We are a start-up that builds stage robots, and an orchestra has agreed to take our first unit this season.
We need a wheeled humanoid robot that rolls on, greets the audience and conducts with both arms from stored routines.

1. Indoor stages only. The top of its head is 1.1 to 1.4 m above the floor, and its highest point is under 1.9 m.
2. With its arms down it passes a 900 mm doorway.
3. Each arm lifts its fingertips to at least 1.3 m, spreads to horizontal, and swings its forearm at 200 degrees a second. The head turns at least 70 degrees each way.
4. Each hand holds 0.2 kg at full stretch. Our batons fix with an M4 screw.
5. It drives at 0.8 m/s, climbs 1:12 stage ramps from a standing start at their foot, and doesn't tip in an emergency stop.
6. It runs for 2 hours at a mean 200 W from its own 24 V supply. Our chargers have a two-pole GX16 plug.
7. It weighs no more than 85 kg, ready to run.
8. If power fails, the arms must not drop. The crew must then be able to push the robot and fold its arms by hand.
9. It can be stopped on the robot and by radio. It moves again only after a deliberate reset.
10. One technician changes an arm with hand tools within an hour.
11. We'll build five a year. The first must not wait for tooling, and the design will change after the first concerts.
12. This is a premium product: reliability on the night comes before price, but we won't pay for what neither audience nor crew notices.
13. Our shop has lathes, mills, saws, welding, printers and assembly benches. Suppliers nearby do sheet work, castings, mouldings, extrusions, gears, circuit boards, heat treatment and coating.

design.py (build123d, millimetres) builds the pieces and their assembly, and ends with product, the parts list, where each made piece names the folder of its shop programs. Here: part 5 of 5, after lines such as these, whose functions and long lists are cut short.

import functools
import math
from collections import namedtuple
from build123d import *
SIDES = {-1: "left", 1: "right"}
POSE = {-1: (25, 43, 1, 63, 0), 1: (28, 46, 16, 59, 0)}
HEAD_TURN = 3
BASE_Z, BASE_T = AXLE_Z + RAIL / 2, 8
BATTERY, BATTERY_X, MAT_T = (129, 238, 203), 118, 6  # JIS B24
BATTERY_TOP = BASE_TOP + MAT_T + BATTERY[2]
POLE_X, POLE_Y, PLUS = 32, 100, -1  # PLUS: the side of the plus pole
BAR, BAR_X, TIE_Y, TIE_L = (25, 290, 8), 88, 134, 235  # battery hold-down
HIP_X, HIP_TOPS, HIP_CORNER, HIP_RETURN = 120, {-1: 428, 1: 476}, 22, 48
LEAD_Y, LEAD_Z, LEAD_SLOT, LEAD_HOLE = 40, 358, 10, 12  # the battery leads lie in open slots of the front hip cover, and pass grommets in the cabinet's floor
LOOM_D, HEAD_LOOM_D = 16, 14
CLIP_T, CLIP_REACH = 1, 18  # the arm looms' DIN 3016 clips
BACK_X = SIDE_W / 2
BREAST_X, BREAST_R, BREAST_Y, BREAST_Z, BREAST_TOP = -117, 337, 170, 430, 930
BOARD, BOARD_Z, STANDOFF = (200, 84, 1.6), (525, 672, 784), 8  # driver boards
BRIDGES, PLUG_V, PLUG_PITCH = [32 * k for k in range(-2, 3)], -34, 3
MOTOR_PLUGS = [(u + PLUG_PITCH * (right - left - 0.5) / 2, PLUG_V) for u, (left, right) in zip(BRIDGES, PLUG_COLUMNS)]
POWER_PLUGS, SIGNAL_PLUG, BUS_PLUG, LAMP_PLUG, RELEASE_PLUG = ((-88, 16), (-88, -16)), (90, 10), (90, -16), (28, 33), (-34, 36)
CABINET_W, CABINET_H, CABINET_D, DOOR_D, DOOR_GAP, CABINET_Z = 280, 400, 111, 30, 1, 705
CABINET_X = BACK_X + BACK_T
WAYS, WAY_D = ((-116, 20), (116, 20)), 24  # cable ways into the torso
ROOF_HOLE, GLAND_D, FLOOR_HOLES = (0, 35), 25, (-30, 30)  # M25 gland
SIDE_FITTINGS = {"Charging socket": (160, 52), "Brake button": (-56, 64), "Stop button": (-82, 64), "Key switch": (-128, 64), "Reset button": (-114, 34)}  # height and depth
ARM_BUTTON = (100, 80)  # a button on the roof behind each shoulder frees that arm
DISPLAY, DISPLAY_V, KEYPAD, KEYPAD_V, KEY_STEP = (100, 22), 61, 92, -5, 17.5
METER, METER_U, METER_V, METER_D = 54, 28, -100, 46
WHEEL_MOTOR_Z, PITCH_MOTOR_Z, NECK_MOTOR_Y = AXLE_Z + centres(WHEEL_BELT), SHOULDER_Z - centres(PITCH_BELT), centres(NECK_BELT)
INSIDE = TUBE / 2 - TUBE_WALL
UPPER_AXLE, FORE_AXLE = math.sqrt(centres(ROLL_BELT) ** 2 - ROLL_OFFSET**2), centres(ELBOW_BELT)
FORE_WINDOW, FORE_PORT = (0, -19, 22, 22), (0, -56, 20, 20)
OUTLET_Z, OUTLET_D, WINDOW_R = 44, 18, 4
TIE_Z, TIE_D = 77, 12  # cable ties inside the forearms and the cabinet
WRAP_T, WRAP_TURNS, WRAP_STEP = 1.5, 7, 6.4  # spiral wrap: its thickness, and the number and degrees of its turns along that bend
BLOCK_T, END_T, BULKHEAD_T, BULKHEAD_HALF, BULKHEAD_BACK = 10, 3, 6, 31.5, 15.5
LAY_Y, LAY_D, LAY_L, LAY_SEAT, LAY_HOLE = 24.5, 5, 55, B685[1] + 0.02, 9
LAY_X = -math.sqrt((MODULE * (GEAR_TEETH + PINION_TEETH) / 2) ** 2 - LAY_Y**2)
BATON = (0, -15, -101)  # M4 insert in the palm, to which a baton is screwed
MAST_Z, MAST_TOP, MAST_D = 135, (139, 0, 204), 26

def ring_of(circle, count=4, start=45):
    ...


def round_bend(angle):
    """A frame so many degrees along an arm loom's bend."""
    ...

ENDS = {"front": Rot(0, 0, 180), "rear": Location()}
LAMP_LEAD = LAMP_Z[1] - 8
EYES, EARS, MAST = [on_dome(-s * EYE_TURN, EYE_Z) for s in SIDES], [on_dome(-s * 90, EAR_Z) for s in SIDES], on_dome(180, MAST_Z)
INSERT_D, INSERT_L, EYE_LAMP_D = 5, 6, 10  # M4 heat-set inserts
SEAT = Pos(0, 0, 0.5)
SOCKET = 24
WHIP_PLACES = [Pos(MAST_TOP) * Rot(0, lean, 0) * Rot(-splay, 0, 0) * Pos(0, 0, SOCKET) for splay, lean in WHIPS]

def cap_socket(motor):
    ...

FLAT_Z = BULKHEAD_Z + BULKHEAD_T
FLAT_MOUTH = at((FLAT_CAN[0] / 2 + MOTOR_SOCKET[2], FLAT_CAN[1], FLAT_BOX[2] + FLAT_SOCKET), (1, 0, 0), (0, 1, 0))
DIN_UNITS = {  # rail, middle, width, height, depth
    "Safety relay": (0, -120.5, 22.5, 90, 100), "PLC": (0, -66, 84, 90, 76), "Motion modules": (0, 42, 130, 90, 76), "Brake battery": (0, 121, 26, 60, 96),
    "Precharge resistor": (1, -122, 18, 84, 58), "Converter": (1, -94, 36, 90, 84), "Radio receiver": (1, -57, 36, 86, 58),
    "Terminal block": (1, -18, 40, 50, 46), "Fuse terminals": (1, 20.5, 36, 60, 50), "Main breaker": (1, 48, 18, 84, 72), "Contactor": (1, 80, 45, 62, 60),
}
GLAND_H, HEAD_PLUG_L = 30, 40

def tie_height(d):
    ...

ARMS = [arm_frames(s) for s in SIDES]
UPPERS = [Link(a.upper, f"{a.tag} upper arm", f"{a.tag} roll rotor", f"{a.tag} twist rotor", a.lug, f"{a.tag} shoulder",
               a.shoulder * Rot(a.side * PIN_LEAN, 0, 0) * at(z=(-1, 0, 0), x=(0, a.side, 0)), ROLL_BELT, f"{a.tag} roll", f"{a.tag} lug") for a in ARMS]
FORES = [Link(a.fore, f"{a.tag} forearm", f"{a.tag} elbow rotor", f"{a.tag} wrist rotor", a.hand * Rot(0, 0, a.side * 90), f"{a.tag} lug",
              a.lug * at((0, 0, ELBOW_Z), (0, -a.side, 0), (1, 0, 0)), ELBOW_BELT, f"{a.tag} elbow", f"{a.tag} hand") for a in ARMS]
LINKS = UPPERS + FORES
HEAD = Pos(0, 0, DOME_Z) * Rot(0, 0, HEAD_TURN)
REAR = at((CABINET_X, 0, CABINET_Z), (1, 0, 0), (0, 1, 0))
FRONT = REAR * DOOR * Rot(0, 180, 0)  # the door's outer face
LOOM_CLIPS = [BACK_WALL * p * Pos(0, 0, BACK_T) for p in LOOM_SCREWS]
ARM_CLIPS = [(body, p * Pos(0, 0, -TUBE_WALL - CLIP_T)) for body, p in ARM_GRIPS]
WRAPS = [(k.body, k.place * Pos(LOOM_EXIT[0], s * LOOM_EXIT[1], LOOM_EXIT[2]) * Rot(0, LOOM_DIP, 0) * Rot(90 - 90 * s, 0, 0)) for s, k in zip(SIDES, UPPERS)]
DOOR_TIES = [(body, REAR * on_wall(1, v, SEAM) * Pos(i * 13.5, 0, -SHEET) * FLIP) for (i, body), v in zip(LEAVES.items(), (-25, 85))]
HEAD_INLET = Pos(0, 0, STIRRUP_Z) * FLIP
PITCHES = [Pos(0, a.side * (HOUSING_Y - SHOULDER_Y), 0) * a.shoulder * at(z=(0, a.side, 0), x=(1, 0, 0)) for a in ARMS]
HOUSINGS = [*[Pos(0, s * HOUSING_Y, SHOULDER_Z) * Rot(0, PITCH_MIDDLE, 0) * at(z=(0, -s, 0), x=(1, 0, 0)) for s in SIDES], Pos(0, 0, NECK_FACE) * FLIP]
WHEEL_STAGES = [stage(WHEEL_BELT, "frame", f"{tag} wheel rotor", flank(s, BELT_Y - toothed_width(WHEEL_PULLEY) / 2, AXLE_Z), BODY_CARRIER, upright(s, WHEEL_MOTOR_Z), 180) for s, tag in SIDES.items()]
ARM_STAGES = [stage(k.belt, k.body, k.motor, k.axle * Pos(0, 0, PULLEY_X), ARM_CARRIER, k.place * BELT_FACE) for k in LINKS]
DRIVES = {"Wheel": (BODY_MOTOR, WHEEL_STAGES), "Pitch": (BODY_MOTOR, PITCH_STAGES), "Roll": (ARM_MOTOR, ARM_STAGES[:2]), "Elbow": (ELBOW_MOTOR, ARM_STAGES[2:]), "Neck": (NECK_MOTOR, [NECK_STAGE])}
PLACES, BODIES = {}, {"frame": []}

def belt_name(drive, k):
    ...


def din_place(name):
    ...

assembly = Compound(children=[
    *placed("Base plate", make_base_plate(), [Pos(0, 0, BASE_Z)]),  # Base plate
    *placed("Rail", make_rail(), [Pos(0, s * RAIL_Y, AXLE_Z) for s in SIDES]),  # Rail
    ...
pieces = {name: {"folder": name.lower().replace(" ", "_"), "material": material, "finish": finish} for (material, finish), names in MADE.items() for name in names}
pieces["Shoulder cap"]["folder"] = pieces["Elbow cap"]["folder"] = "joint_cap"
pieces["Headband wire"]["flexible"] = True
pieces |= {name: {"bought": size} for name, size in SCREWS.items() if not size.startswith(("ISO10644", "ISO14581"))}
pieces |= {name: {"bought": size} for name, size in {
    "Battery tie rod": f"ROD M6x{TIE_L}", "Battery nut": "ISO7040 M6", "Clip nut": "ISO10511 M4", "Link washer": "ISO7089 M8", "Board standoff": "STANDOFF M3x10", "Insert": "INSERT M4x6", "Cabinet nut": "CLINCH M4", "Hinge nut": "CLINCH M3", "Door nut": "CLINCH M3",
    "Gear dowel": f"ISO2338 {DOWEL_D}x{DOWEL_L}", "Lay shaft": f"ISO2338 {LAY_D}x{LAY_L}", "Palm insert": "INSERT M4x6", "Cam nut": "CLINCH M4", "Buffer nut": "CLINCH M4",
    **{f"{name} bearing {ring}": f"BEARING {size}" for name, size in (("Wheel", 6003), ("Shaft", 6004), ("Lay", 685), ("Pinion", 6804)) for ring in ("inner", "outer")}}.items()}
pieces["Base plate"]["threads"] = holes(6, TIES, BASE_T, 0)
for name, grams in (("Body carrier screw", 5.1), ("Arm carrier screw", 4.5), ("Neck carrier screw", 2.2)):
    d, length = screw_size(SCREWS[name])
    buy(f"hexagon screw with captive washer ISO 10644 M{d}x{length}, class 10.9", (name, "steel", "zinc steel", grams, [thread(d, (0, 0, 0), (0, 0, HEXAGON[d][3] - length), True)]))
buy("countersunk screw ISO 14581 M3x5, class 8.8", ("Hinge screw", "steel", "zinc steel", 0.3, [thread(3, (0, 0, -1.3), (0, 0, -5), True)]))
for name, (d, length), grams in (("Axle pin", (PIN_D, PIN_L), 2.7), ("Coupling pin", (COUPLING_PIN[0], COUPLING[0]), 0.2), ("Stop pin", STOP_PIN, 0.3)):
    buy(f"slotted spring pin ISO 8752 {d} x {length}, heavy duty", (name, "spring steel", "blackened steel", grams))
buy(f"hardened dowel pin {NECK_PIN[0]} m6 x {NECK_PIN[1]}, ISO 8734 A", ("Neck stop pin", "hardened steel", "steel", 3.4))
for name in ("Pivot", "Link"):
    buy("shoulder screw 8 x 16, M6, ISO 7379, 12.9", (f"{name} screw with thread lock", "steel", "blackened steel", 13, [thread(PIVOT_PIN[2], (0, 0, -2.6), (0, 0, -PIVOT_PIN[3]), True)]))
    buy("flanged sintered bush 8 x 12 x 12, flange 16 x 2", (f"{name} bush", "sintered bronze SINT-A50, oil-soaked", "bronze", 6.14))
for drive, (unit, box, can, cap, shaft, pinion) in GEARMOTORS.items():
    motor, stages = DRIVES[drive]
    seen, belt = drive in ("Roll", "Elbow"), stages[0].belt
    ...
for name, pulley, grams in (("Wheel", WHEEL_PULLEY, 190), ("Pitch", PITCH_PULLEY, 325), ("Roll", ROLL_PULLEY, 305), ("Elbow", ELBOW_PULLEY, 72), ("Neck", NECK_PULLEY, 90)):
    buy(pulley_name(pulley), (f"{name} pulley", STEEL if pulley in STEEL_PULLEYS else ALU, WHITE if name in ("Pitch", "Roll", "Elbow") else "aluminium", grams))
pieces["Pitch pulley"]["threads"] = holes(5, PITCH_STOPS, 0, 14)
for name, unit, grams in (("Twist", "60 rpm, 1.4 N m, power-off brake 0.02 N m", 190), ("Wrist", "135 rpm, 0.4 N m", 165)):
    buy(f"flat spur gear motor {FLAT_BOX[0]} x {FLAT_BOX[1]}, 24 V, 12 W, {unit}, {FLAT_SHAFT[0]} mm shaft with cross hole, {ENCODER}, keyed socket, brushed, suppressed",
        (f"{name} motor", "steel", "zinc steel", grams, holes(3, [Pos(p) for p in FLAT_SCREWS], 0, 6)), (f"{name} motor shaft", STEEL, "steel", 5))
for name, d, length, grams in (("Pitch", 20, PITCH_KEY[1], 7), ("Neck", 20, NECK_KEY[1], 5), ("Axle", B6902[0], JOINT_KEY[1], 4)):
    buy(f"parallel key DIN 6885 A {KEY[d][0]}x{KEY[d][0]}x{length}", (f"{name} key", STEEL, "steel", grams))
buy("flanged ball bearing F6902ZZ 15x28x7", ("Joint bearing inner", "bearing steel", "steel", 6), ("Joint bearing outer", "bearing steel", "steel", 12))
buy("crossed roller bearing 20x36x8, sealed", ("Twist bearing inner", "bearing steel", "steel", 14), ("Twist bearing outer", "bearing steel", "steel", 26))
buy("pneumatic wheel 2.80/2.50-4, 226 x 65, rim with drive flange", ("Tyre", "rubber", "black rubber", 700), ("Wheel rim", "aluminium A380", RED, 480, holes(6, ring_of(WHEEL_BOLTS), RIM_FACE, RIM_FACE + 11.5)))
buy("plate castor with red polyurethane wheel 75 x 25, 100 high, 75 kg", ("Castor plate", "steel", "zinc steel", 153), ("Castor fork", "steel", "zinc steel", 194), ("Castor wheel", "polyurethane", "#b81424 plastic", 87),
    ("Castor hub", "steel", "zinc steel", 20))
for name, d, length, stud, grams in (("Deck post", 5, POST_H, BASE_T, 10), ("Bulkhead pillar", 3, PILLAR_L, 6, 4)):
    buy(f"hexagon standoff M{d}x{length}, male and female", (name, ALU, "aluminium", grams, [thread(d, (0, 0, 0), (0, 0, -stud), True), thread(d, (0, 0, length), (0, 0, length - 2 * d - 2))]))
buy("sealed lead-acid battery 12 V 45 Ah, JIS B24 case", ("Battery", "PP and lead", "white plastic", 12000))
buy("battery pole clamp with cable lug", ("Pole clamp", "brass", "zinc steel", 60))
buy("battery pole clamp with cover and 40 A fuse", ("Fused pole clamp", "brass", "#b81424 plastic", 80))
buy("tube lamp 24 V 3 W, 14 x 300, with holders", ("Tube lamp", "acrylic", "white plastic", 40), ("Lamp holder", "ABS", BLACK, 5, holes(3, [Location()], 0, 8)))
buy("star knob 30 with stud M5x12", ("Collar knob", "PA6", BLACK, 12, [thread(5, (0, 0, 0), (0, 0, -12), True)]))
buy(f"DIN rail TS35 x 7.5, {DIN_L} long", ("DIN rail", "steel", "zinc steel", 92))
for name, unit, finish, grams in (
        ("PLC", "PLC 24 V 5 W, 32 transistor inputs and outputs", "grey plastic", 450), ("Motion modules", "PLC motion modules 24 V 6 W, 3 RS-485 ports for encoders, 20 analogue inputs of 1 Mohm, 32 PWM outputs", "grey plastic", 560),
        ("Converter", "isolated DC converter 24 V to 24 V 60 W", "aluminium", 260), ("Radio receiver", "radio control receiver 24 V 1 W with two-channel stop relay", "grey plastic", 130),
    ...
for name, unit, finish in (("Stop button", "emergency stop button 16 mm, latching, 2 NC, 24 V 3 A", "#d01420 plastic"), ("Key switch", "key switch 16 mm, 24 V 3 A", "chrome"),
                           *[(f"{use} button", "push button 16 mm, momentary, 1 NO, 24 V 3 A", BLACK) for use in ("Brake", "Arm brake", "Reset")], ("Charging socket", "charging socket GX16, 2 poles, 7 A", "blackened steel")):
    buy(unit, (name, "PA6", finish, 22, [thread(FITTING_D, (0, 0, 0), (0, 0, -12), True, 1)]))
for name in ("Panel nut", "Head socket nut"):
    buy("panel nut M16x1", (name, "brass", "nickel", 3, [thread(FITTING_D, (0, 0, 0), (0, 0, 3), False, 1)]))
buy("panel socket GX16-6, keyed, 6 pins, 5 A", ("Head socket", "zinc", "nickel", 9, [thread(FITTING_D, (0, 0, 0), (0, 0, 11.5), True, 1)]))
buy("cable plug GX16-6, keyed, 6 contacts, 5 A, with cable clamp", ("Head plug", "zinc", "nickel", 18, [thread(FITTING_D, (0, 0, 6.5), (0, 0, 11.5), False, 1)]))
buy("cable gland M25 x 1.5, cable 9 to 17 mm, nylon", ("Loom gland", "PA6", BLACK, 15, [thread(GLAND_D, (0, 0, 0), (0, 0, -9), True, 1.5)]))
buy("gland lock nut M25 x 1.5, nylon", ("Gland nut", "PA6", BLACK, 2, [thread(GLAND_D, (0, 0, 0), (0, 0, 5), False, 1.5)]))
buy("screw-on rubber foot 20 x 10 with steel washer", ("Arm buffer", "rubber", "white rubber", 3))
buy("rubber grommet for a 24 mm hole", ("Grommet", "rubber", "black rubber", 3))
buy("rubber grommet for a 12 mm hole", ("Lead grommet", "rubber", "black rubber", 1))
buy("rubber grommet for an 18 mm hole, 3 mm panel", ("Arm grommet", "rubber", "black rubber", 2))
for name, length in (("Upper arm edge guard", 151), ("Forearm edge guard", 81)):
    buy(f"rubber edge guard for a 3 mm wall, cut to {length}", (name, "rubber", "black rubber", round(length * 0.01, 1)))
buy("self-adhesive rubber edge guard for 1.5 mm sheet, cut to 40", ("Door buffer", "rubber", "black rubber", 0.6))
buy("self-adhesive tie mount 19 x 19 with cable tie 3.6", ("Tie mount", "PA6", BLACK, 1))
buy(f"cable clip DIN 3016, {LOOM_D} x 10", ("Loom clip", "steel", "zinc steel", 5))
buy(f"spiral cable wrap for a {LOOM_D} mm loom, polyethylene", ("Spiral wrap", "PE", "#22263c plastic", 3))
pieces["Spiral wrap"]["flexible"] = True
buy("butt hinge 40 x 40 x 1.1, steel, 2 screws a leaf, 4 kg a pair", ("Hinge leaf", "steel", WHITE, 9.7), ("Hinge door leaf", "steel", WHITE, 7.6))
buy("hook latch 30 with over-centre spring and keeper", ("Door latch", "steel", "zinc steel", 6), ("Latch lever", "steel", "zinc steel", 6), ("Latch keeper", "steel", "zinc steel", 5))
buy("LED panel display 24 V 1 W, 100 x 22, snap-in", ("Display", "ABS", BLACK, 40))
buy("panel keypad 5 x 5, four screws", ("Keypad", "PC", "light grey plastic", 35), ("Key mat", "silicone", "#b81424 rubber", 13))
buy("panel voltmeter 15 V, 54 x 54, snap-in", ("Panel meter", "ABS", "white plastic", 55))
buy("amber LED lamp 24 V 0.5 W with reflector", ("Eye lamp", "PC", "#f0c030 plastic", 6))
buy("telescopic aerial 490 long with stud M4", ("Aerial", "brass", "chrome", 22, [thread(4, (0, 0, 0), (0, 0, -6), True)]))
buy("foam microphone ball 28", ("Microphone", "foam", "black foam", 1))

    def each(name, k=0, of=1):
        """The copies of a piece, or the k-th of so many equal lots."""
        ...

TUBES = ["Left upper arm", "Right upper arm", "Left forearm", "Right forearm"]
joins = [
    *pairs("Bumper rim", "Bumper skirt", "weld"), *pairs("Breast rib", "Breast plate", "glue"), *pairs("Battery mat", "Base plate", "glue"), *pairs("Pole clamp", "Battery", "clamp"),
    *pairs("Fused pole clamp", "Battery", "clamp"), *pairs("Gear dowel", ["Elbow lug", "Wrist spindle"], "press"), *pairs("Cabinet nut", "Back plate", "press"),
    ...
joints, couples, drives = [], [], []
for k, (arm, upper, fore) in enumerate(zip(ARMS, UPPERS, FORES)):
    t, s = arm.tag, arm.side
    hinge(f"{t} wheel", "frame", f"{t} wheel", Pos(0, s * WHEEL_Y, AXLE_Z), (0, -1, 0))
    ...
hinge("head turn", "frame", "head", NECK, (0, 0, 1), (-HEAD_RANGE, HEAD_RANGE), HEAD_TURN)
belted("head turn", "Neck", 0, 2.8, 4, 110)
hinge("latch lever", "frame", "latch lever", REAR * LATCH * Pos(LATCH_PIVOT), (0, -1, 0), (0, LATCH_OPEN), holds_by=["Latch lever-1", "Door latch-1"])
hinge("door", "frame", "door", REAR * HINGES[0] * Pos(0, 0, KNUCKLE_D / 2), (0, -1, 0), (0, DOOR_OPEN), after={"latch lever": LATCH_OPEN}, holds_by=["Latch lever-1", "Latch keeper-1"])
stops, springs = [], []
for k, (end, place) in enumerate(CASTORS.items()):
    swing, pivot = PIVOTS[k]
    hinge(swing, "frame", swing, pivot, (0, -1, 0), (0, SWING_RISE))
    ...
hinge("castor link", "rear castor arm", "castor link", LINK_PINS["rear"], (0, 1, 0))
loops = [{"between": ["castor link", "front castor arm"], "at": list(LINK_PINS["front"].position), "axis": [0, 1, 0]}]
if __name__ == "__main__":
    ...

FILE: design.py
    # ============================================================ order of assembly
    def put(names, way=(0, 0, 1), travel=40, lot=(0, 1), frame=None):
        """Steps for a piece, or for the parts of one bought unit; way is in the frame of each copy, or in the one given."""
        names, steps = [names] if isinstance(names, str) else names, {}
        for row in zip(*(each(name, *lot) for name in names)):
            place = frame or PLACES[names[0]][int(row[0].rpartition("-")[2]) - 1]
            steps.setdefault(tuple(round(v, 6) + 0 for v in (place * Pos(way)).position - place.position), []).extend(row)
        return [{"put": copies, "from": list(out), "travel": travel} for out, copies in steps.items()]

    def lead(name, lot, frame, *moves):
        """A step along several straight moves, which are given in a frame."""
        return [{"put": each(name, *lot), "path": [list((frame * Pos(move)).position - frame.position) for move in moves]}]

    def group(name, steps, frame, way, travel):
        return [{"group": name, "steps": steps}, {"put": [f"@{name}"], "from": list((frame * Pos(way)).position - frame.position), "travel": travel}]

    def bearing(name, way, lot, frame=None, travel=30):
        return put([f"{name} bearing outer", f"{name} bearing inner"], way, travel, lot, frame)

    def wind(drive, k):
        return [{"put": [belt_name(drive, k) + "-1"], "in_place": "wound"}]

    ABOVE, BELOW, WORLD = (0, 0, 1), (0, 0, -1), Location()

    def gearmotor(drive, k, travel):
        return put([f"{drive} motor {part}" for part in ("gearbox", "can", "encoder", "shaft")], BELOW, travel, (k, len(DRIVES[drive][1])))

    def set_screw(drive, k):
        return put("Pulley set screw with thread lock", ABOVE, 30, (2 * list(DRIVES).index(drive) + k, 9))

    def motor_unit(drive, k, kind, lot):
        """A wheel, pitch or neck motor gets its carrier and pulley on the bench, and goes through its plate from outside."""
        stages = DRIVES[drive][1]
        steps = (put(f"{kind} carrier", lot=lot) + gearmotor(drive, k, 40) + put(f"{kind} motor screw", lot=lot)
                 + put(f"{drive} motor pulley", ABOVE, 45, (k, len(stages)), stages[k].face) + set_screw(drive, k))
        return group(f"{drive.lower()} motor {k + 1}", steps, stages[k].face, ABOVE, 170) + put(f"{kind} carrier screw", lot=lot)

    def cam(j):
        """Turning it tensions the belt; the carrier's screws, which lie clear of pulley and belt, are then tightened."""
        return [step for name in (("Body belt cam", "Body cam screw"), ("Belt cam", "Cam screw"))[j // 4] for step in put(name, ABOVE, 40, (j % 4, 4))]

    def housing(k):
        inside = put("Bearing housing", lot=(k, 3)) + bearing("Shaft", BELOW, (2 * k, 6)) + put("Bearing spacer", ABOVE, 60, (k, 3)) + bearing("Shaft", ABOVE, (2 * k + 1, 6))
        return group(f"housing {k + 1}", inside, HOUSINGS[k], BELOW if k < 2 else ABOVE, 70)

    def wheel(k):
        steps = (put(["Wheel rim", "Tyre"], lot=(k, 2)) + bearing("Wheel", BELOW, (2 * k, 4)) + put("Hub spacer", ABOVE, 70, (k, 2)) + bearing("Wheel", ABOVE, (2 * k + 1, 4))
                 + put("Wheel pulley", BELOW, 30, (k, 2)) + put("Wheel pulley screw with thread lock", lot=(k, 2)))
        return group(f"wheel {k + 1}", steps, WHEEL_STAGES[k].face, ABOVE, 110)

    def swing_arm(k):
        half, end = (k, 2), list(ENDS)[k]
        blocks = [step for j, s in enumerate(SIDES, 2 * k) for step in group(f"pivot {j + 1}", put("Pivot block", lot=(j, 4)) + put("Pivot bush", ABOVE, 20, (j, 4)), ENDS[end], (0, s, 0), 20)]
        steps = (put("Castor arm", lot=half) + put("Spring seat", ABOVE, 20, (k, 4)) + put("Lower seat screw", lot=half) + put("Castor height screw with thread lock", lot=half)
                 + put(f"{end.capitalize()} castor horn", (0, 1, 0), 20) + put("Horn screw with thread lock", lot=half) + blocks + put("Pivot screw with thread lock", lot=half))
        return group(f"{end} castor arm", steps, WORLD, BELOW, 110) + put("Pivot block screw", lot=half)

    def side(k):
        steps = (put("Side plate", lot=(k, 2)) + put("Flank screw", lot=(k, 2)) + motor_unit("Wheel", k, "Body", (k, 4)) + motor_unit("Pitch", k, "Body", (k + 2, 4))
                 + housing(k) + put("Housing screw", lot=(k, 2)) + put("Housing stop screw", lot=(k, 2)))
        return group(f"side {k + 1}", steps, WORLD, ABOVE, 110)

    def link(k):
        """The twist or wrist drive is built and meshed in the open and gets its plug; it slides into the tube until the end plate seats."""
        frame, lot, half, drive = LINKS[k].place, (k, 4), (k % 2, 2), ("Roll", "Elbow")[k // 2]
        motor, spindle = (("Twist motor", "Elbow lug"), ("Wrist motor", "Wrist spindle"))[k // 2]
        lay = put("Lay shaft", lot=lot) + put("Coupling", ABOVE, 20, lot) + put("Twist pinion", BELOW, 20, lot) + bearing("Lay", BELOW, lot)
        upper = (put("Bulkhead", lot=lot) + put([motor, f"{motor} shaft"], ABOVE, 25, half) + put("Twist motor screw", lot=lot)
                 + group(f"lay shaft {k + 1}", lay, frame, BELOW, 20) + put("Coupling pin", ABOVE, 25, lot))
        cartridge = (put(spindle, lot=half) + put("Gear dowel", ABOVE, 15, lot) + put("End plate", ABOVE, 25, lot, frame) + bearing("Twist", ABOVE, lot) + put("End block", ABOVE, 25, lot)
                     + put("End plate screw", ABOVE, 90, lot) + put("Twist gear", ABOVE, 20, lot) + put("Gear screw with thread lock", lot=lot) + put("Stop pin", ABOVE, 15, lot)
                     + put("Bulkhead pillar", ABOVE, 20, lot) + group(f"bulkhead {k + 1}", upper, frame, ABOVE, 80) + put("Pillar screw", ABOVE, 70, lot))
        down = (0, 0, -170)
        tube = put(TUBES[k]) + lead("Cam nut", lot, frame, (10, 0, 0), down) + put("Arm grommet", ABOVE, 10, lot) + put(("Upper arm edge guard", "Forearm edge guard")[k // 2], ABOVE, 10, half)
        if k < 2:
            tube += lead("Loom clip", (k + 2, 4), frame, (-5, 0, 0), down) + put("Clip screw", ABOVE, 20, half) + lead("Clip nut", half, frame, (-15, 0, 0), down)
            tube += lead("Buffer nut", half, frame, (0, ARMS[k].side * 10, 0), down) + put("Arm buffer", ABOVE, 10, half) + put("Buffer screw", ABOVE, 20, half)
        else:
            tube += put("Tie mount", ABOVE, 100, (k - 2, 4), frame)
        return (tube + group(f"end {k + 1}", cartridge, frame, BELOW, 150) + put("Wall screw", ABOVE, 20, lot) + put("Arm carrier", ABOVE, 20, lot) + put("Arm carrier screw", lot=lot)
                + gearmotor(drive, k % 2, 120) + put("Arm motor screw", lot=lot) + bearing("Joint", BELOW, lot))

    def hang(k, steps):
        """A link goes over its eye; then the axle, its pin and the fixed pulley. That has no outer flange: the belt slides onto it, together with the motor's pulley."""
        frame, lot, half, drive = LINKS[k].place, (k, 4), (k % 2, 2), ("Roll", "Elbow")[k // 2]
        belt = put(f"{drive} motor pulley", lot=half) + bearing("Pinion", BELOW, lot) + wind(drive, k % 2)
        return (group(LINKS[k].body, steps, frame, BELOW, 90) + put("Eye spacer", ABOVE, 52, lot, frame) + put("Joint axle", BELOW, 105, lot) + put("Axle pin", ABOVE, 90, lot)
                + put("Axle collar", ABOVE, 40, lot) + put("Axle key", ABOVE, 45, lot) + put(f"{drive} pulley", ABOVE, 35, half)
                + group(f"{drive.lower()} belt {k % 2 + 1}", belt, ARM_STAGES[k].face, ABOVE, 45) + set_screw(drive, k % 2) + cam(k + 4)
                + put(("Shoulder cap", "Elbow cap")[k // 2], ABOVE, 15, half) + put("Cap screw with thread lock", ABOVE, 20, lot))

    def shaft_end(k):
        return put("Shaft washer", ABOVE, 15, (k, 3)) + put("Shaft screw with thread lock", ABOVE, 25, (k, 3))

    def arm(k):
        """It is pinned on the bench, with each eye backed by a block, and goes into its housing whole; the pitch belt hangs there already."""
        shaft = put("Pitch shaft", lot=(k, 2)) + put("Pitch key", lot=(k, 2)) + put("Pitch pulley", BELOW, 110, (k, 2)) + put("Pulley spacer", BELOW, 80, (k, 4)) + put("Pitch stop screw", lot=(k, 2))
        forearm = link(k + 2) + put(("Left hand", "Right hand")[k], BELOW, 45) + put("Hand screw with thread lock", lot=(k, 2)) + put("Palm insert", ABOVE, 15, (k, 2))
        return group(f"arm {k + 1}", shaft + hang(k, link(k) + hang(k + 2, forearm)), PITCHES[k], ABOVE, 90) + shaft_end(k) + wind("Pitch", k) + cam(k + 2)

    axle = put("Wheel axle") + put("Axle spacer", ABOVE, 100) + wheel(0) + wheel(1) + put("Axle washer") + put("Axle screw with thread lock")
    shackle = group("castor link", put("Castor link") + put("Link bush", ABOVE, 20), WORLD, (0, 1, 0), 30) + put("Link washer", ABOVE, 20) + put("Link screw with thread lock")
    castors = [{"put": [copy for part in ("plate", "fork", "wheel", "hub") for copy in each(f"Castor {part}", k, 2)], "from": list(BELOW), "travel": 40} for k in (0, 1)]
    deck = put("Deck") + put("Spring seat", ABOVE, 20, (1, 2)) + put("Upper seat screw")
    post = put("Neck post") + put("Neck key") + put("Neck pulley", ABOVE, 90) + put("Neck stop pin", ABOVE, 20) + put("Pulley spacer", BELOW, 80, (3, 4)) + put("Pulley spacer", BELOW, 80, (2, 4))
    neck = (put("Shoulder deck") + housing(2) + put("Neck housing screw") + put("Neck stop screw") + motor_unit("Neck", 0, "Neck", (0, 1))
            + group("neck post", post, WORLD, ABOVE, 100) + shaft_end(2) + wind("Neck", 0))
    back = put("Back plate") + put("Board standoff", BELOW, 20) + put("Cabinet nut", ABOVE, 10) + put("Wheel driver board") + put("Driver board") + put("Board screw")
    breast = put("Breast plate") + put("Breast rib", (1, 0, 0), 100) + [{"put": ["Tube lamp-1", *each("Lamp holder")], "from": [-1, 0, 0], "travel": 30}] + put("Lamp screw", ABOVE, 90)
    cabinet = put("Cabinet") + put("Hinge nut", ABOVE, 10, (0, 2)) + put("Tie mount", ABOVE, 10, (2, 4)) + put("Door buffer", (1, 0, 0), 10) + put("Grommet", ABOVE, 10) + put("Lead grommet", ABOVE, 10)
    cabinet += put("Loom gland", ABOVE, 20) + put("Gland nut", ABOVE, 15)
    door = put("Cabinet door") + put("Hinge nut", ABOVE, 10, (1, 2)) + put("Door nut", ABOVE, 10) + put("Tie mount", ABOVE, 10, (3, 4)) + put("Display") + put("Panel meter")
    door += put(["Keypad", "Key mat"], ABOVE, 20) + put("Door screw")
    mast = put("Aerial mast") + put("Insert", ABOVE, 15, (2, 4)) + put("Insert", ABOVE, 15, (3, 4))
    head = (put("Dome") + put("Insert", ABOVE, 40, (0, 2)) + lead("Head socket", (0, 1), WORLD, (0, 0, 13), (28, 0, 0), (0, 0, -200)) + put("Head socket nut", ABOVE, 170)
            + put("Eye lamp") + put("Eye bezel") + put("Bezel screw") + put("Eye lens") + group("mast", mast, MAST, ABOVE, 30) + put("Mast screw")
            + put("Left ear pad") + put("Right ear pad") + put("Ear cup") + put("Ear screw with thread lock") + put("Headband wire", ABOVE, 130, frame=WORLD) + put("Headband clip")
            + put("Microphone boom", (1, 0, 0), 30) + put("Microphone") + put("Aerial", ABOVE, 20))
    # Service: the boards lie behind the breast plate. For a battery, its pole clamps are laid aside on their leads (the rear ones on top of the cover, behind which they drop);
    # its hip cover is drawn out past the poles and lifted over the bumper, and its bar is undone.
    # An arm comes away with four plugs pulled at its board and its clips undone, and the head with one plug.
    # For a tyre or a wheel belt the base is blocked up and the belts are slackened; with the two keepers off, the axle drops out with both wheels.
    order = (
        put("Base plate") + put("Rail", BELOW, 40) + put("Rail screw with thread lock", ABOVE, 60) + put("Castor buffer", BELOW, 20)
        + swing_arm(1) + swing_arm(0) + shackle + castors + put("Castor screw with thread lock", ABOVE, 140)
        + put("Deck post") + put("Battery mat") + put("Castor spring", ABOVE, 100) + group("deck", deck, WORLD, ABOVE, 40) + put("Deck screw") + put("Battery tie rod", ABOVE, 100)
        + side(0) + side(1) + put("Foot screw", ABOVE, 70) + group("axle", axle, WORLD, BELOW, 140) + put("Axle keeper", BELOW, 20) + put("Keeper screw", ABOVE, 50) + put("Keeper set screw with thread lock")
        + wind("Wheel", 0) + cam(0) + wind("Wheel", 1) + cam(1) + put("Battery", ABOVE, 850) + put("Battery bar", (0, 0, 1), 30) + put("Battery nut")
        + group("bumper", put("Bumper skirt") + put("Bumper rim"), WORLD, ABOVE, 880) + put("Bumper screw")
        + arm(0) + arm(1) + group("neck", neck, WORLD, ABOVE, 150) + put("Frame screw", lot=(0, 3))
        + group("back", back, REAR, ABOVE, 60) + put("Loom clip", (0, 1, 0), 30, (0, 2)) + put("Back plate screw with thread lock")
        + group("cabinet", cabinet, REAR, ABOVE, 40) + put("DIN rail", ABOVE, 130) + put("Cabinet screw with thread lock", ABOVE, 130) + [step for name in DIN_UNITS for step in put(name, ABOVE, 130)]
        + [step for name in (*SIDE_FITTINGS, "Arm brake button") for step in put(name)] + put("Panel nut", ABOVE, 26)
        + group("door", door, REAR, ABOVE, 40) + put(["Hinge leaf", "Hinge door leaf"]) + put(["Door latch", "Latch lever", "Latch keeper"]) + put("Hinge screw") + put("Latch screw")
        + group("breast", breast, WORLD, (-1, 0, 0), 100) + put("Frame screw", lot=(1, 3)) + put("Frame screw", lot=(2, 3))
        + put("Collar", BELOW, 200) + put("Collar knob") + put("Collar screw with thread lock") + put("Head plate") + put("Head plate screw with thread lock") + group("head", head, WORLD, ABOVE, 50) + put("Dome screw")
        + lead("Head plug", (0, 1), HEAD, (0, 0, -20), (100, 0, -60), (0, 0, -105), (200, 0, 0)) + lead("Front hip cover", (0, 1), WORLD, (-76, 0, 0), (0, 0, 200), (-200, 0, 0))
        + lead("Rear hip cover", (0, 1), WORLD, (76, 0, 0), (0, 0, 25), (200, 0, 0)) + put("Hip screw with nylon patch") + put("Pole clamp") + put("Fused pole clamp")
        + [{"put": each("Spiral wrap"), "in_place": "wound"}]
    )

    # ============================================================ cables
    def cable(d, finish, *runs, stiff=False):
        """Each run is (body, frame, points in that frame). A stiff cable passes each point along the circle through its neighbours."""
        spots = [(body, (frame * Pos(p)).position) for body, frame, *points in runs for p in points]
        chords = [(b - a) / (b - a).length ** (1 + stiff) for (_, a), (_, b) in zip(spots, spots[1:])]
        return {"d": d, "finish": finish, "through": [[body, list(p), list(sum(chords[max(i - 1, 0):i + 1], Vector()).normalized())] for i, (body, p) in enumerate(spots)]}

    def fixed(*points):
        return ("frame", WORLD, *points)

    def terminal(name, end, across=0):
        """The way into the upper (1) or lower (-1) terminals of a unit on a DIN rail."""
        _, _, _, height, depth = DIN_UNITS[name]
        return [tuple((din_place(name) * Pos(across, end * (height / 2 + out), 0.45 * depth)).position) for out in (18, 0)]

    def link_of(d, finish, a, b, *way):
        """A cable in the cabinet from one terminal to another."""
        return cable(d, finish, fixed(*a[::-1], *way, *b))

    def fitting(name, pole):
        """The way onto a tag of a switch or socket in the cabinet's side."""
        v, deep = SIDE_FITTINGS[name]
        return [(CABINET_X + deep + aside, CABINET_W / 2 - 26 - out, CABINET_Z + v + 3 * pole) for aside, out in ((12, 4), (0, 0))]

    def roof_button(s, pole):
        """The way onto a tag of an arm's brake button."""
        return [(CABINET_X + ARM_BUTTON[1] + aside, s * ARM_BUTTON[0] + 3 * pole, CABINET_Z + CABINET_H / 2 - 26 - out) for aside, out in ((8, 10), (0, 0))]

    def way_in(s, slot):
        """From the cabinet through a grommet into the torso, in one of six places round its middle."""
        spot = [*ring_of(11.4, 6, -90), Pos()][slot].position
        return [(x, WAYS[s > 0][0] + spot.X, CABINET_Z + WAYS[0][1] + spot.Y) for x in (CABINET_X + 18, CABINET_X, BACK_X - 12)]

    def board(k, plug):
        """The way into a plug on a driver board."""
        return [(BOARD_FACE - out, -plug[0], BOARD_Z[k] + plug[1]) for out in (22, 8)]

    def inlet(k, plug, pole):
        """The way onto the plus (1) or minus (-1) pin of a board's power plug."""
        u, v = POWER_PLUGS[plug]
        return board(k, (u, v - pole * math.copysign(3.6, v)))

    def socket(drive, k):
        """The way into the socket on a gearmotor's cap."""
        motor, stages = DRIVES[drive]
        return (stages[k].body, stages[k].face * cap_socket(motor), (0, 0, 8), (0, 0, 0))

    BOARD_FACE, LUG_Z = BACK_X + 1 - STANDOFF - BOARD[2], BATTERY_TOP + 9.5
    POLE_AT, LEAD, LIVE, SIGNAL, CHAIN, FLEX = BATTERY_X + POLE_X, "black rubber", "red rubber", "grey rubber", "yellow rubber", "#22263c rubber"
    BLOCK, FUSES, MODULES, RECEIVER, POLES = "Terminal block", "Fuse terminals", "Motion modules", "Radio receiver", ((-1, LEAD), (1, LIVE))
    RELAY, RESISTOR = "Safety relay", "Precharge resistor"
    LEAD_SLACK = ((-70, 44, 364), (-38, 50, 330), (-24, 60, 290), (0, 74, 312), (-12, 82, 356), (-44, 88, 400))  # a loop between the batteries lets the front clamps be laid aside
    CABINET_TIE, DOOR_TIE = [tuple((place * Pos(0, 0, tie_height(TIE_D))).position) for _, place in DOOR_TIES]
    # The head loom rises from its gland through the open rear of the head plate to a plug on the head's axis: turning the head only twists it.
    HEAD_LOOM = [fixed(*[(CABINET_X + ROOF_HOLE[1], 0, CABINET_Z + CABINET_H / 2 + up) for up in (-14, 0, GLAND_H)], (98, 0, 1000), (90, 0, 1058), (76, 0, 1092), (45, 0, 1112), (12, 0, 1135)),
                 ("head", HEAD * HEAD_INLET, (0, 0, HEAD_PLUG_L + 6), (0, 0, HEAD_PLUG_L))]
    GLAND_FORK = HEAD_LOOM[0][2]
    HEAD_TAGS = ("head", HEAD * HEAD_INLET, (0, 0, -12), (0, 0, -15))
    # Batteries: two of 12 V 45 Ah, each with 40 A on its plus pole, in series on the terminal block (its ways: 12 V, 0 V, 0 V, 24 V, 24 V); then the 32 A breaker.
    # Drive rail: 24 V, 30 A peak, behind the contactor, in 4 mm2 from board to board; 20 A on each board. 0 V lies on the chassis at one tie rod.
    # Logic rail: 24 V, about 1 A, from the 60 W converter, behind a 2.5 A fuse and the key switch. It feeds the PLC, its modules, the safety relay, encoders, receiver, display, keypad and eye lamps.
    # Stop circuit: the stop button and the receiver's stop relay lie in both channels of the safety relay. Once out, that stays out until the reset button is pressed and let go;
    # the contactor's mirror contact lies in series with that button, so a welded contactor bars the reset. The relay's first contact supplies the modules' outputs (RUN, PWM and the
    # contactor's coil), its second is a PLC input, and its third charges the boards' 4290 uF through a 2 A slow fuse and 6.8 ohm (3.7 A, 0.15 s). The modules read the drive rail
    # on an analogue input, and close the contactor only above 21 V. RUN then wakes the bridges, and each board gives its own their 30 us reset pulse, 7 ms later.
    # Each bridge's SENSE and each board's FAULT has an analogue input too: FAULT also holds the brakes' gate, and a 24 V input would pull it down.
    # Each brake is fed by the board that drives its motor, and is open while that board has its drive rail and RUN and none of its bridges reports a fault.
    # Lower board: both wheel motors (limited to 6.2 A) and their brakes (0.8 A), the neck motor (1 A) and the tube lamp (0.13 A). Middle board: left arm. Upper board: right arm
    # (pitch 4.4 A, roll 3.9 A, elbow 3.3 A, twist and wrist 1 A, which give the peak torques; four brakes 1.1 A). Each bridge holds its own limit, set by a resistor.
    # One cable holds the cores of a motor, its brake and its encoder, with a keyed plug at each end; the encoders' RS-485 bus goes from each board to the modules.
    # With the drives off, brakes are open while their button is held (from the brake battery, through its 4 A fuse and the plain terminal): the one on the cabinet's side frees the wheels, so that the robot can be pushed,
    # and each of those on its roof frees one arm, which the other hand then carries.
    # The brake battery's charger lies across the charging socket and works only above 26 V, so while the robot charges.
    # The charging socket has a 6.3 A fuse. Each meter lies across one battery: the 12 V and the 24 V way reach the door through fuses of 1 A.
    cables = [
        *[cable(6, finish, fixed((-POLE_AT, s * 60, LUG_Z), (-POLE_AT + 8, s * 44, LEAD_Z - 2), (-HIP_X - 6, s * LEAD_Y, LEAD_Z), (-HIP_X + 14, s * LEAD_Y, LEAD_Z + 2), *[(x, s * y, z) for x, y, z in LEAD_SLACK],
                                 (-52, s * 100, 500), (-48, s * 116, 640), (-10, s * 116, 712), *way_in(s, 0)[::-1], (104, s * 80, 690), *terminal(BLOCK, 1, 12 * s - 4))) for s, finish in POLES],
        *[cable(6, "#e8dcc8 rubber", fixed((POLE_AT, s * 60, LUG_Z), (POLE_AT, s * 36, LUG_Z + 22), (136, s * 30, 440), (CABINET_X + 60, s * 30, 495), (CABINET_X + 60, s * 30, 514), *terminal(BLOCK, -1, 8 * s - 8))) for s in SIDES],
        link_of(5, LIVE, terminal(BLOCK, 1, 16), terminal("Main breaker", 1), (98, 20, 664)),
        link_of(5, LIVE, terminal("Main breaker", -1, 3), terminal("Contactor", -1, -8), (99, 56, 520)),
        link_of(3, LIVE, terminal("Main breaker", -1, -4), terminal(FUSES, -1, 9)),
        *[link_of(2, finish, terminal("Brake battery", -1, across), terminal(*end), (126, 96, 748), (132, 60, 710))
          for across, finish, end in ((-8, LIVE, (FUSES, 1, 6)), (0, LIVE, (FUSES, 1, 0)), (8, LEAD, (BLOCK, 1, -8)))],
        link_of(4, LIVE, terminal(BLOCK, -1, 16), terminal(FUSES, -1, -3)),

        link_of(2, LIVE, terminal(BLOCK, -1, -16), terminal(FUSES, -1, -12), (106, -12, 528)),
        link_of(2, LIVE, terminal(FUSES, 1, 6), fitting("Brake button", 1), (124, 50, 672), (146, 96, 656)),
        link_of(2, LIVE, fitting("Brake button", -1), board(0, RELEASE_PLUG), (136, 100, 680), (100, 112, 712), *way_in(1, 1), (38, 120, 700), (36, 104, 620), (34, 62, 566)),
        *[link_of(2, LIVE, terminal(FUSES, 1, 6), roof_button(s, 1), (120, 26, 690), (160, s * 70, 770), (162, s * 96, 840)) for s in SIDES],
        *[link_of(2, LIVE, roof_button(s, -1), board(k, RELEASE_PLUG), (158, s * 100, 830), (152, s * 100, 770), (116, s * 112, 732), *way_in(s, slot), *way)
          for k, s, slot, way in ((1, -1, 6, [(36, -104, 728), (22, -30, 722)]), (2, 1, 5, [(36, 118, 745), (28, 104, 812), (24, 60, 826)]))],
        link_of(3, LIVE, terminal(FUSES, 1, 12), fitting("Key switch", 1), (130, 50, 664), (148, 96, 624)),
        link_of(3, LIVE, fitting("Key switch", -1), terminal("Converter", -1, 8), (142, 96, 545), (144, 60, 526), (140, -56, 520)),
        link_of(3, LEAD, terminal(BLOCK, -1, -8), terminal("Converter", -1, -8), (100, -62, 516)),
        link_of(4, LEAD, terminal("Converter", 1, 8), terminal("PLC", -1, -24)),
        link_of(3, LEAD, terminal("Converter", 1, -8), terminal(RELAY, -1, -8), (116, -124, 700)),
        link_of(4, SIGNAL, terminal(RECEIVER, 1), terminal("PLC", -1, 15)),
        link_of(4, CHAIN, terminal(RELAY, -1, 8), fitting("Stop button", 1), (126, -70, 704), (134, 70, 668)),
        link_of(4, CHAIN, fitting("Stop button", -1), terminal(RECEIVER, -1, -8), (152, 92, 600), (154, 70, 540), (146, -26, 526)),
        link_of(4, CHAIN, terminal(RECEIVER, 1, -6), terminal(RELAY, -1, 4), (118, -104, 704)),
        link_of(2, CHAIN, terminal(RELAY, -1, 0), fitting("Reset button", 1), (130, -70, 696), (126, 80, 660), (120, 108, 628)),
        link_of(2, CHAIN, fitting("Reset button", -1), terminal("Contactor", -1, 18), (112, 110, 556)),
        link_of(2, CHAIN, terminal("Contactor", 1, 18), terminal(RELAY, -1, -4), (118, 60, 676), (126, -80, 690)),
        link_of(3, CHAIN, terminal(RELAY, 1, 6), terminal(MODULES, 1, -55), (116, -70, 890)),
        link_of(2, CHAIN, terminal(RELAY, 1, 0), terminal("PLC", 1, -24)),
        link_of(3, CHAIN, terminal(MODULES, -1, 47), terminal("Contactor", 1, 10)),
        link_of(2, LIVE, terminal(FUSES, 1, 15), terminal(RELAY, 1, -8), (126, 10, 690), (160, -50, 780), (156, -60, 856), (126, -88, 884)),
        link_of(2, LIVE, terminal(RELAY, 1, -4), terminal(RESISTOR, 1, -4), (96, -128, 886), (84, -135, 866), (88, -135, 780), (100, -132, 700)),
        link_of(2, LIVE, terminal(RESISTOR, 1, 4), terminal("Contactor", 1, -14), (110, -70, 672), (110, 30, 672)),
        link_of(2, LIVE, terminal("Contactor", 1, -14), terminal(MODULES, -1, 30)),
        *[link_of(3, finish, fitting("Charging socket", s), terminal(*end), (152, 107, 863 + 3 * s), (166, 84 + 3 * s, 840), (164, 40 + 3 * s, 720)) for (s, finish), end in zip(POLES, ((BLOCK, 1, 0), (FUSES, 1, 0)))],
        *[cable(d, SIGNAL, ("door", FRONT, (u, v, -deep), (u + 2, v, -deep - 10), (u + 30, v + 20, -36), (96, 112, -24), (124, 110, -17)), ("door", WORLD, DOOR_TIE)) for d, u, v, deep in (
            (4, -10, DISPLAY_V, 22), (4, 0, KEYPAD_V, 10), *[(2, s * METER_U + pole, METER_V, 22) for s in SIDES for pole in (-8, 8)])],
        cable(9, SIGNAL, ("door", WORLD, DOOR_TIE, (190, 124, 768), (182, 106, 736)), fixed((167, 125, 702), CABINET_TIE)),
        *[link_of(d, SIGNAL, [(164, 122, 660), CABINET_TIE], terminal(*end), (156, 70, 660 + up)) for d, end, up in ((5, ("PLC", -1, 30), 30), (2, (FUSES, 1, -6), 10), (2, (FUSES, 1, -12), 13), (2, (BLOCK, 1, -8), 16))],
        cable(3, "green rubber", fixed(*inlet(0, 1, -1)[::-1], (40, 110, 474), (76, 130, 400), (BAR_X, TIE_Y, BASE_Z + TIE_L))),
        *[link_of(5, finish, terminal(*end), inlet(2, 0, s), (104, 100 + 3 * s, 700), *way_in(1, 3 - s), (28, 112, 748), (20, 98, 785 - 4 * s)) for (s, finish), end in zip(POLES, ((BLOCK, 1, 0), ("Contactor", 1, -6)))],
        *[link_of(5, finish, inlet(k + 1, 1, s), inlet(k, 0, s), (34, 88 + 8 * s, (BOARD_Z[k] + BOARD_Z[k + 1]) / 2)) for k in (0, 1) for s, finish in POLES],
        *[link_of(5, SIGNAL, terminal(MODULES, -1, 10 * k - 50), board(k, SIGNAL_PLUG), (104, -70, 740), *way_in(-1, k + 1), (36 - 4 * k, -104, 722), *[(35, -96, 600)] * (k == 0)) for k in range(3)],
        *[cable(5, SIGNAL, fixed(*terminal(MODULES, -1, 10 * k - 20)[::-1], (108, s * 70, 734), *way_in(s, slot), *way, *board(k, BUS_PLUG)))
          for k, s, slot, way in ((0, -1, 4, [(38, -118, 690), (38, -112, 590), (26, -102, 524)]), (1, -1, 5, [(30, -116, 696), (24, -100, 666)]), (2, 1, 3, [(28, 108, 732), (8, 60, 736), (8, -60, 752)]))],
        cable(6, FLEX, fixed(*board(0, MOTOR_PLUGS[0])[::-1], (18, 40, 520), (8, 4, 570), (-8, 0, 620), (-16, 0, 720), (-8, 10, 825), (0, 24, 858)), socket("Neck", 0)),
        cable(3, LEAD, fixed(*board(0, LAMP_PLUG)[::-1], (36, -14, 600), (22, -12, 650), (-70, 0, LAMP_LEAD - 2), (BREAST_X + 10, 0, LAMP_LEAD), (BREAST_X, 0, LAMP_LEAD))),
        cable(4, LEAD, fixed(*terminal("PLC", 1, 30)[:0:-1], (CABINET_X + 35, -24, 878), GLAND_FORK)),
        cable(HEAD_LOOM_D, LEAD, *HEAD_LOOM),
        *[cable(3, LEAD, HEAD_TAGS, ("head", HEAD, (-12, s * 3, 190), (-36, s * 8, 180), (-60, s * 16, 120)), ("head", HEAD * p * SEAT, (0, 0, -46), (0, 0, -22))) for s, p in zip(SIDES, EYES)],
        cable(2.4, LEAD, fixed(*terminal(RECEIVER, 1, -12)[::-1], (120, -66, 690), (154, -52, 770), (154, -44, 850), (130, -26, 882), GLAND_FORK)),  # the aerials' leads lie in the head loom's sleeve
        *[cable(1.2, LEAD, HEAD_TAGS, ("head", HEAD, (12, 0, 190), (40, 0, 176), (70, 0, 124)), ("head", HEAD * MAST * SEAT, (0, 0, -30), (0, 0, -8), (0, 0, 6)),
                ("head", HEAD * Pos(MAST_TOP), (0, 0, -56), (0, 0, -40), (0, 0, -6)), ("head", HEAD * p, (0, 0, 6 - SOCKET), (0, 0, -INSERT_L))) for p in WHIP_PLACES],
    ]
    # An arm loom is held by a screwed clip at the back plate's corner, which aims it behind the pitch belt and leaves it room to give way to the arm, and by one inside the upper arm.
    # Between these it stands in one loop of 550, too short and stiff to reach a belt; once past the pitch belt, the loop's points are given from the shoulder.
    LOOM_PAST_BELT, LOOM_LOOP, LOOM_FORK = (72, 215, 846), ((160, 20, -70), (170, 94, -64), (131, 140, -16)), 9
    for k, (s, upper, fore) in enumerate(zip(SIDES, UPPERS, FORES)):
        sided = lambda points: [(x, s * y, z) for x, y, z in points]
        port, tie = FORE_AXLE + FORE_WINDOW[1] + 4, INSIDE - tie_height(TIE_D)
        loom, (clip, grip) = (16, s * 26, BOARD_Z[k + 1] + 6), [p * Pos(0, CLIP_REACH, -LOOM_D / 2) for p in (LOOM_CLIPS[k], ARM_CLIPS[k][1])]
        upper_fork, fore_fork = tuple((upper.place.inverse() * grip * Pos(s * LOOM_FORK, 0)).position), (tie - 2, s * 4, TIE_Z + 14)
        wheel_plug, pitch_plug = MOTOR_PLUGS[4 - 2 * k], MOTOR_PLUGS[2]
        flat_socket = lambda link: (link.body, link.place * Pos(LAY_X, LAY_Y, FLAT_Z) * FLAT_MOUTH, (0, 0, 4), (0, 0, 0))
        cables += [
            cable(7, FLEX, fixed(*board(0, wheel_plug)[::-1], (12, (s * 39 - wheel_plug[0]) / 2, WHEEL_MOTOR_Z + 56)), socket("Wheel", k)),
            cable(7, FLEX, fixed(*board(k + 1, pitch_plug)[::-1], (12, s * 22, (BOARD_Z[k + 1] + PLUG_V + PITCH_MOTOR_Z + 60) / 2)), socket("Pitch", k)),
            *[cable(6, FLEX, fixed(*board(k + 1, plug)[::-1], loom)) for plug in MOTOR_PLUGS if plug != pitch_plug],
            cable(LOOM_D, FLEX, fixed(loom, (22, s * 66, 832), (50, s * 114, 859)), ("frame", clip, (-s * 5, 0, 0), (s * 5, 0, 0)), fixed(*sided([LOOM_PAST_BELT])), (upper.holder, ARMS[k].shoulder, *sided(LOOM_LOOP)),
                  (*WRAPS[k], *[round_bend(turns * WRAP_STEP).position for turns in (WRAP_TURNS, WRAP_TURNS / 2, 0)]), (upper.body, grip, (-s * 5, 0, 0), (s * LOOM_FORK, 0, 0)), stiff=True),
            cable(4, LEAD, (upper.body, upper.place, upper_fork, (15, -1, 62)), flat_socket(upper)),
            cable(4, LEAD, (fore.body, fore.place, fore_fork, (tie, s * 2.6, TIE_Z), (18, 0, 64)), flat_socket(fore)),
            *[cable(5, FLEX, (link.body, link.place, *way, (tie, -s * 3.4, OUTLET_Z + 12), (INSIDE + 2, -s * 3.5, OUTLET_Z), (56, -s * 2, OUTLET_Z + 4), (78, 0, OUTLET_Z + 6)), socket(drive, k))
              for link, drive, way in ((upper, "Roll", [upper_fork]), (fore, "Elbow", [fore_fork, (tie, -s * 3.4, TIE_Z)]))],
            cable(7, FLEX, (upper.body, upper.place, upper_fork, (tie, s * 2.6, OUTLET_Z + 12), (INSIDE + 2, s * 2.8, OUTLET_Z), (45, s * 5, OUTLET_Z - 2), (62, s * 26, OUTLET_Z - 14), (76, s * 46, -10), (76, s * 30, -80)),
                  (fore.body, fore.place, (0, -s * 84, port + 20), (4, -s * 52, port), (4, -s * 32, port - 4), (14, -s * 12, port - 18), fore_fork)),
        ]

    def pose(left, right, head=0, **more):
        """A move to joint angles that are counted from the hanging arms."""
        names = ("shoulder pitch", "shoulder roll", "arm twist", "elbow", "wrist")
        return {f"{SIDES[s]} {name}": a - b for s, angles in ((-1, left), (1, right)) for name, a, b in zip(names, angles, POSE[s])} | {"head turn": head - HEAD_TURN} | more

    product = {
        "name": "Wheeled humanoid performance robot",
        "yearly": 5,
        "pieces": pieces, "bodies": BODIES, "joins": joins, "joints": joints, "loops": loops, "stops": stops, "springs": springs, "couples": couples, "drives": drives,
        "tools": [{"on": f"{tag.capitalize()} hand-1", "at": list((a.hand * Pos(BATON[0], a.side * BATON[1], BATON[2] - END_T)).position), "payload_kg": 0.2} for tag, a in zip(SIDES.values(), ARMS)],
        "rolls": {"along": [-1, 0, 0], "wheels": [["left wheel", "Tyre-1"], ["right wheel", "Tyre-2"], ["front castor wheel", "Castor wheel-1"], ["rear castor wheel", "Castor wheel-2"]]},
        "cables": cables, "order": order,
        "show": [
            {"move": pose((10, 8, 0, 20, 0), (10, 8, 0, 20, 0), roll=300), "seconds": 1.2},
            {"move": pose((70, 25, 20, 95, 60), (95, 20, -18, 80, -50), 45), "seconds": 1},
            {"move": pose((45, 15, -15, 40, 20), (50, 10, 18, 25, 30), 10), "seconds": 0.6},
            {"move": pose((70, 35, 20, 85, -40), (80, 40, -22, 85, -30), -40), "seconds": 0.7},
            {"move": pose((90, 90, 0, 0, 0), (90, 90, 0, 0, 0)), "seconds": 1.2},
            {"move": pose(POSE[-1], POSE[1], HEAD_TURN, roll=0), "seconds": 1.3},
        ],
        "spec": {"grams": 67000, "volts": 24, "watts": 200, "run_hours": 2, "use": "indoor stage"},
    }
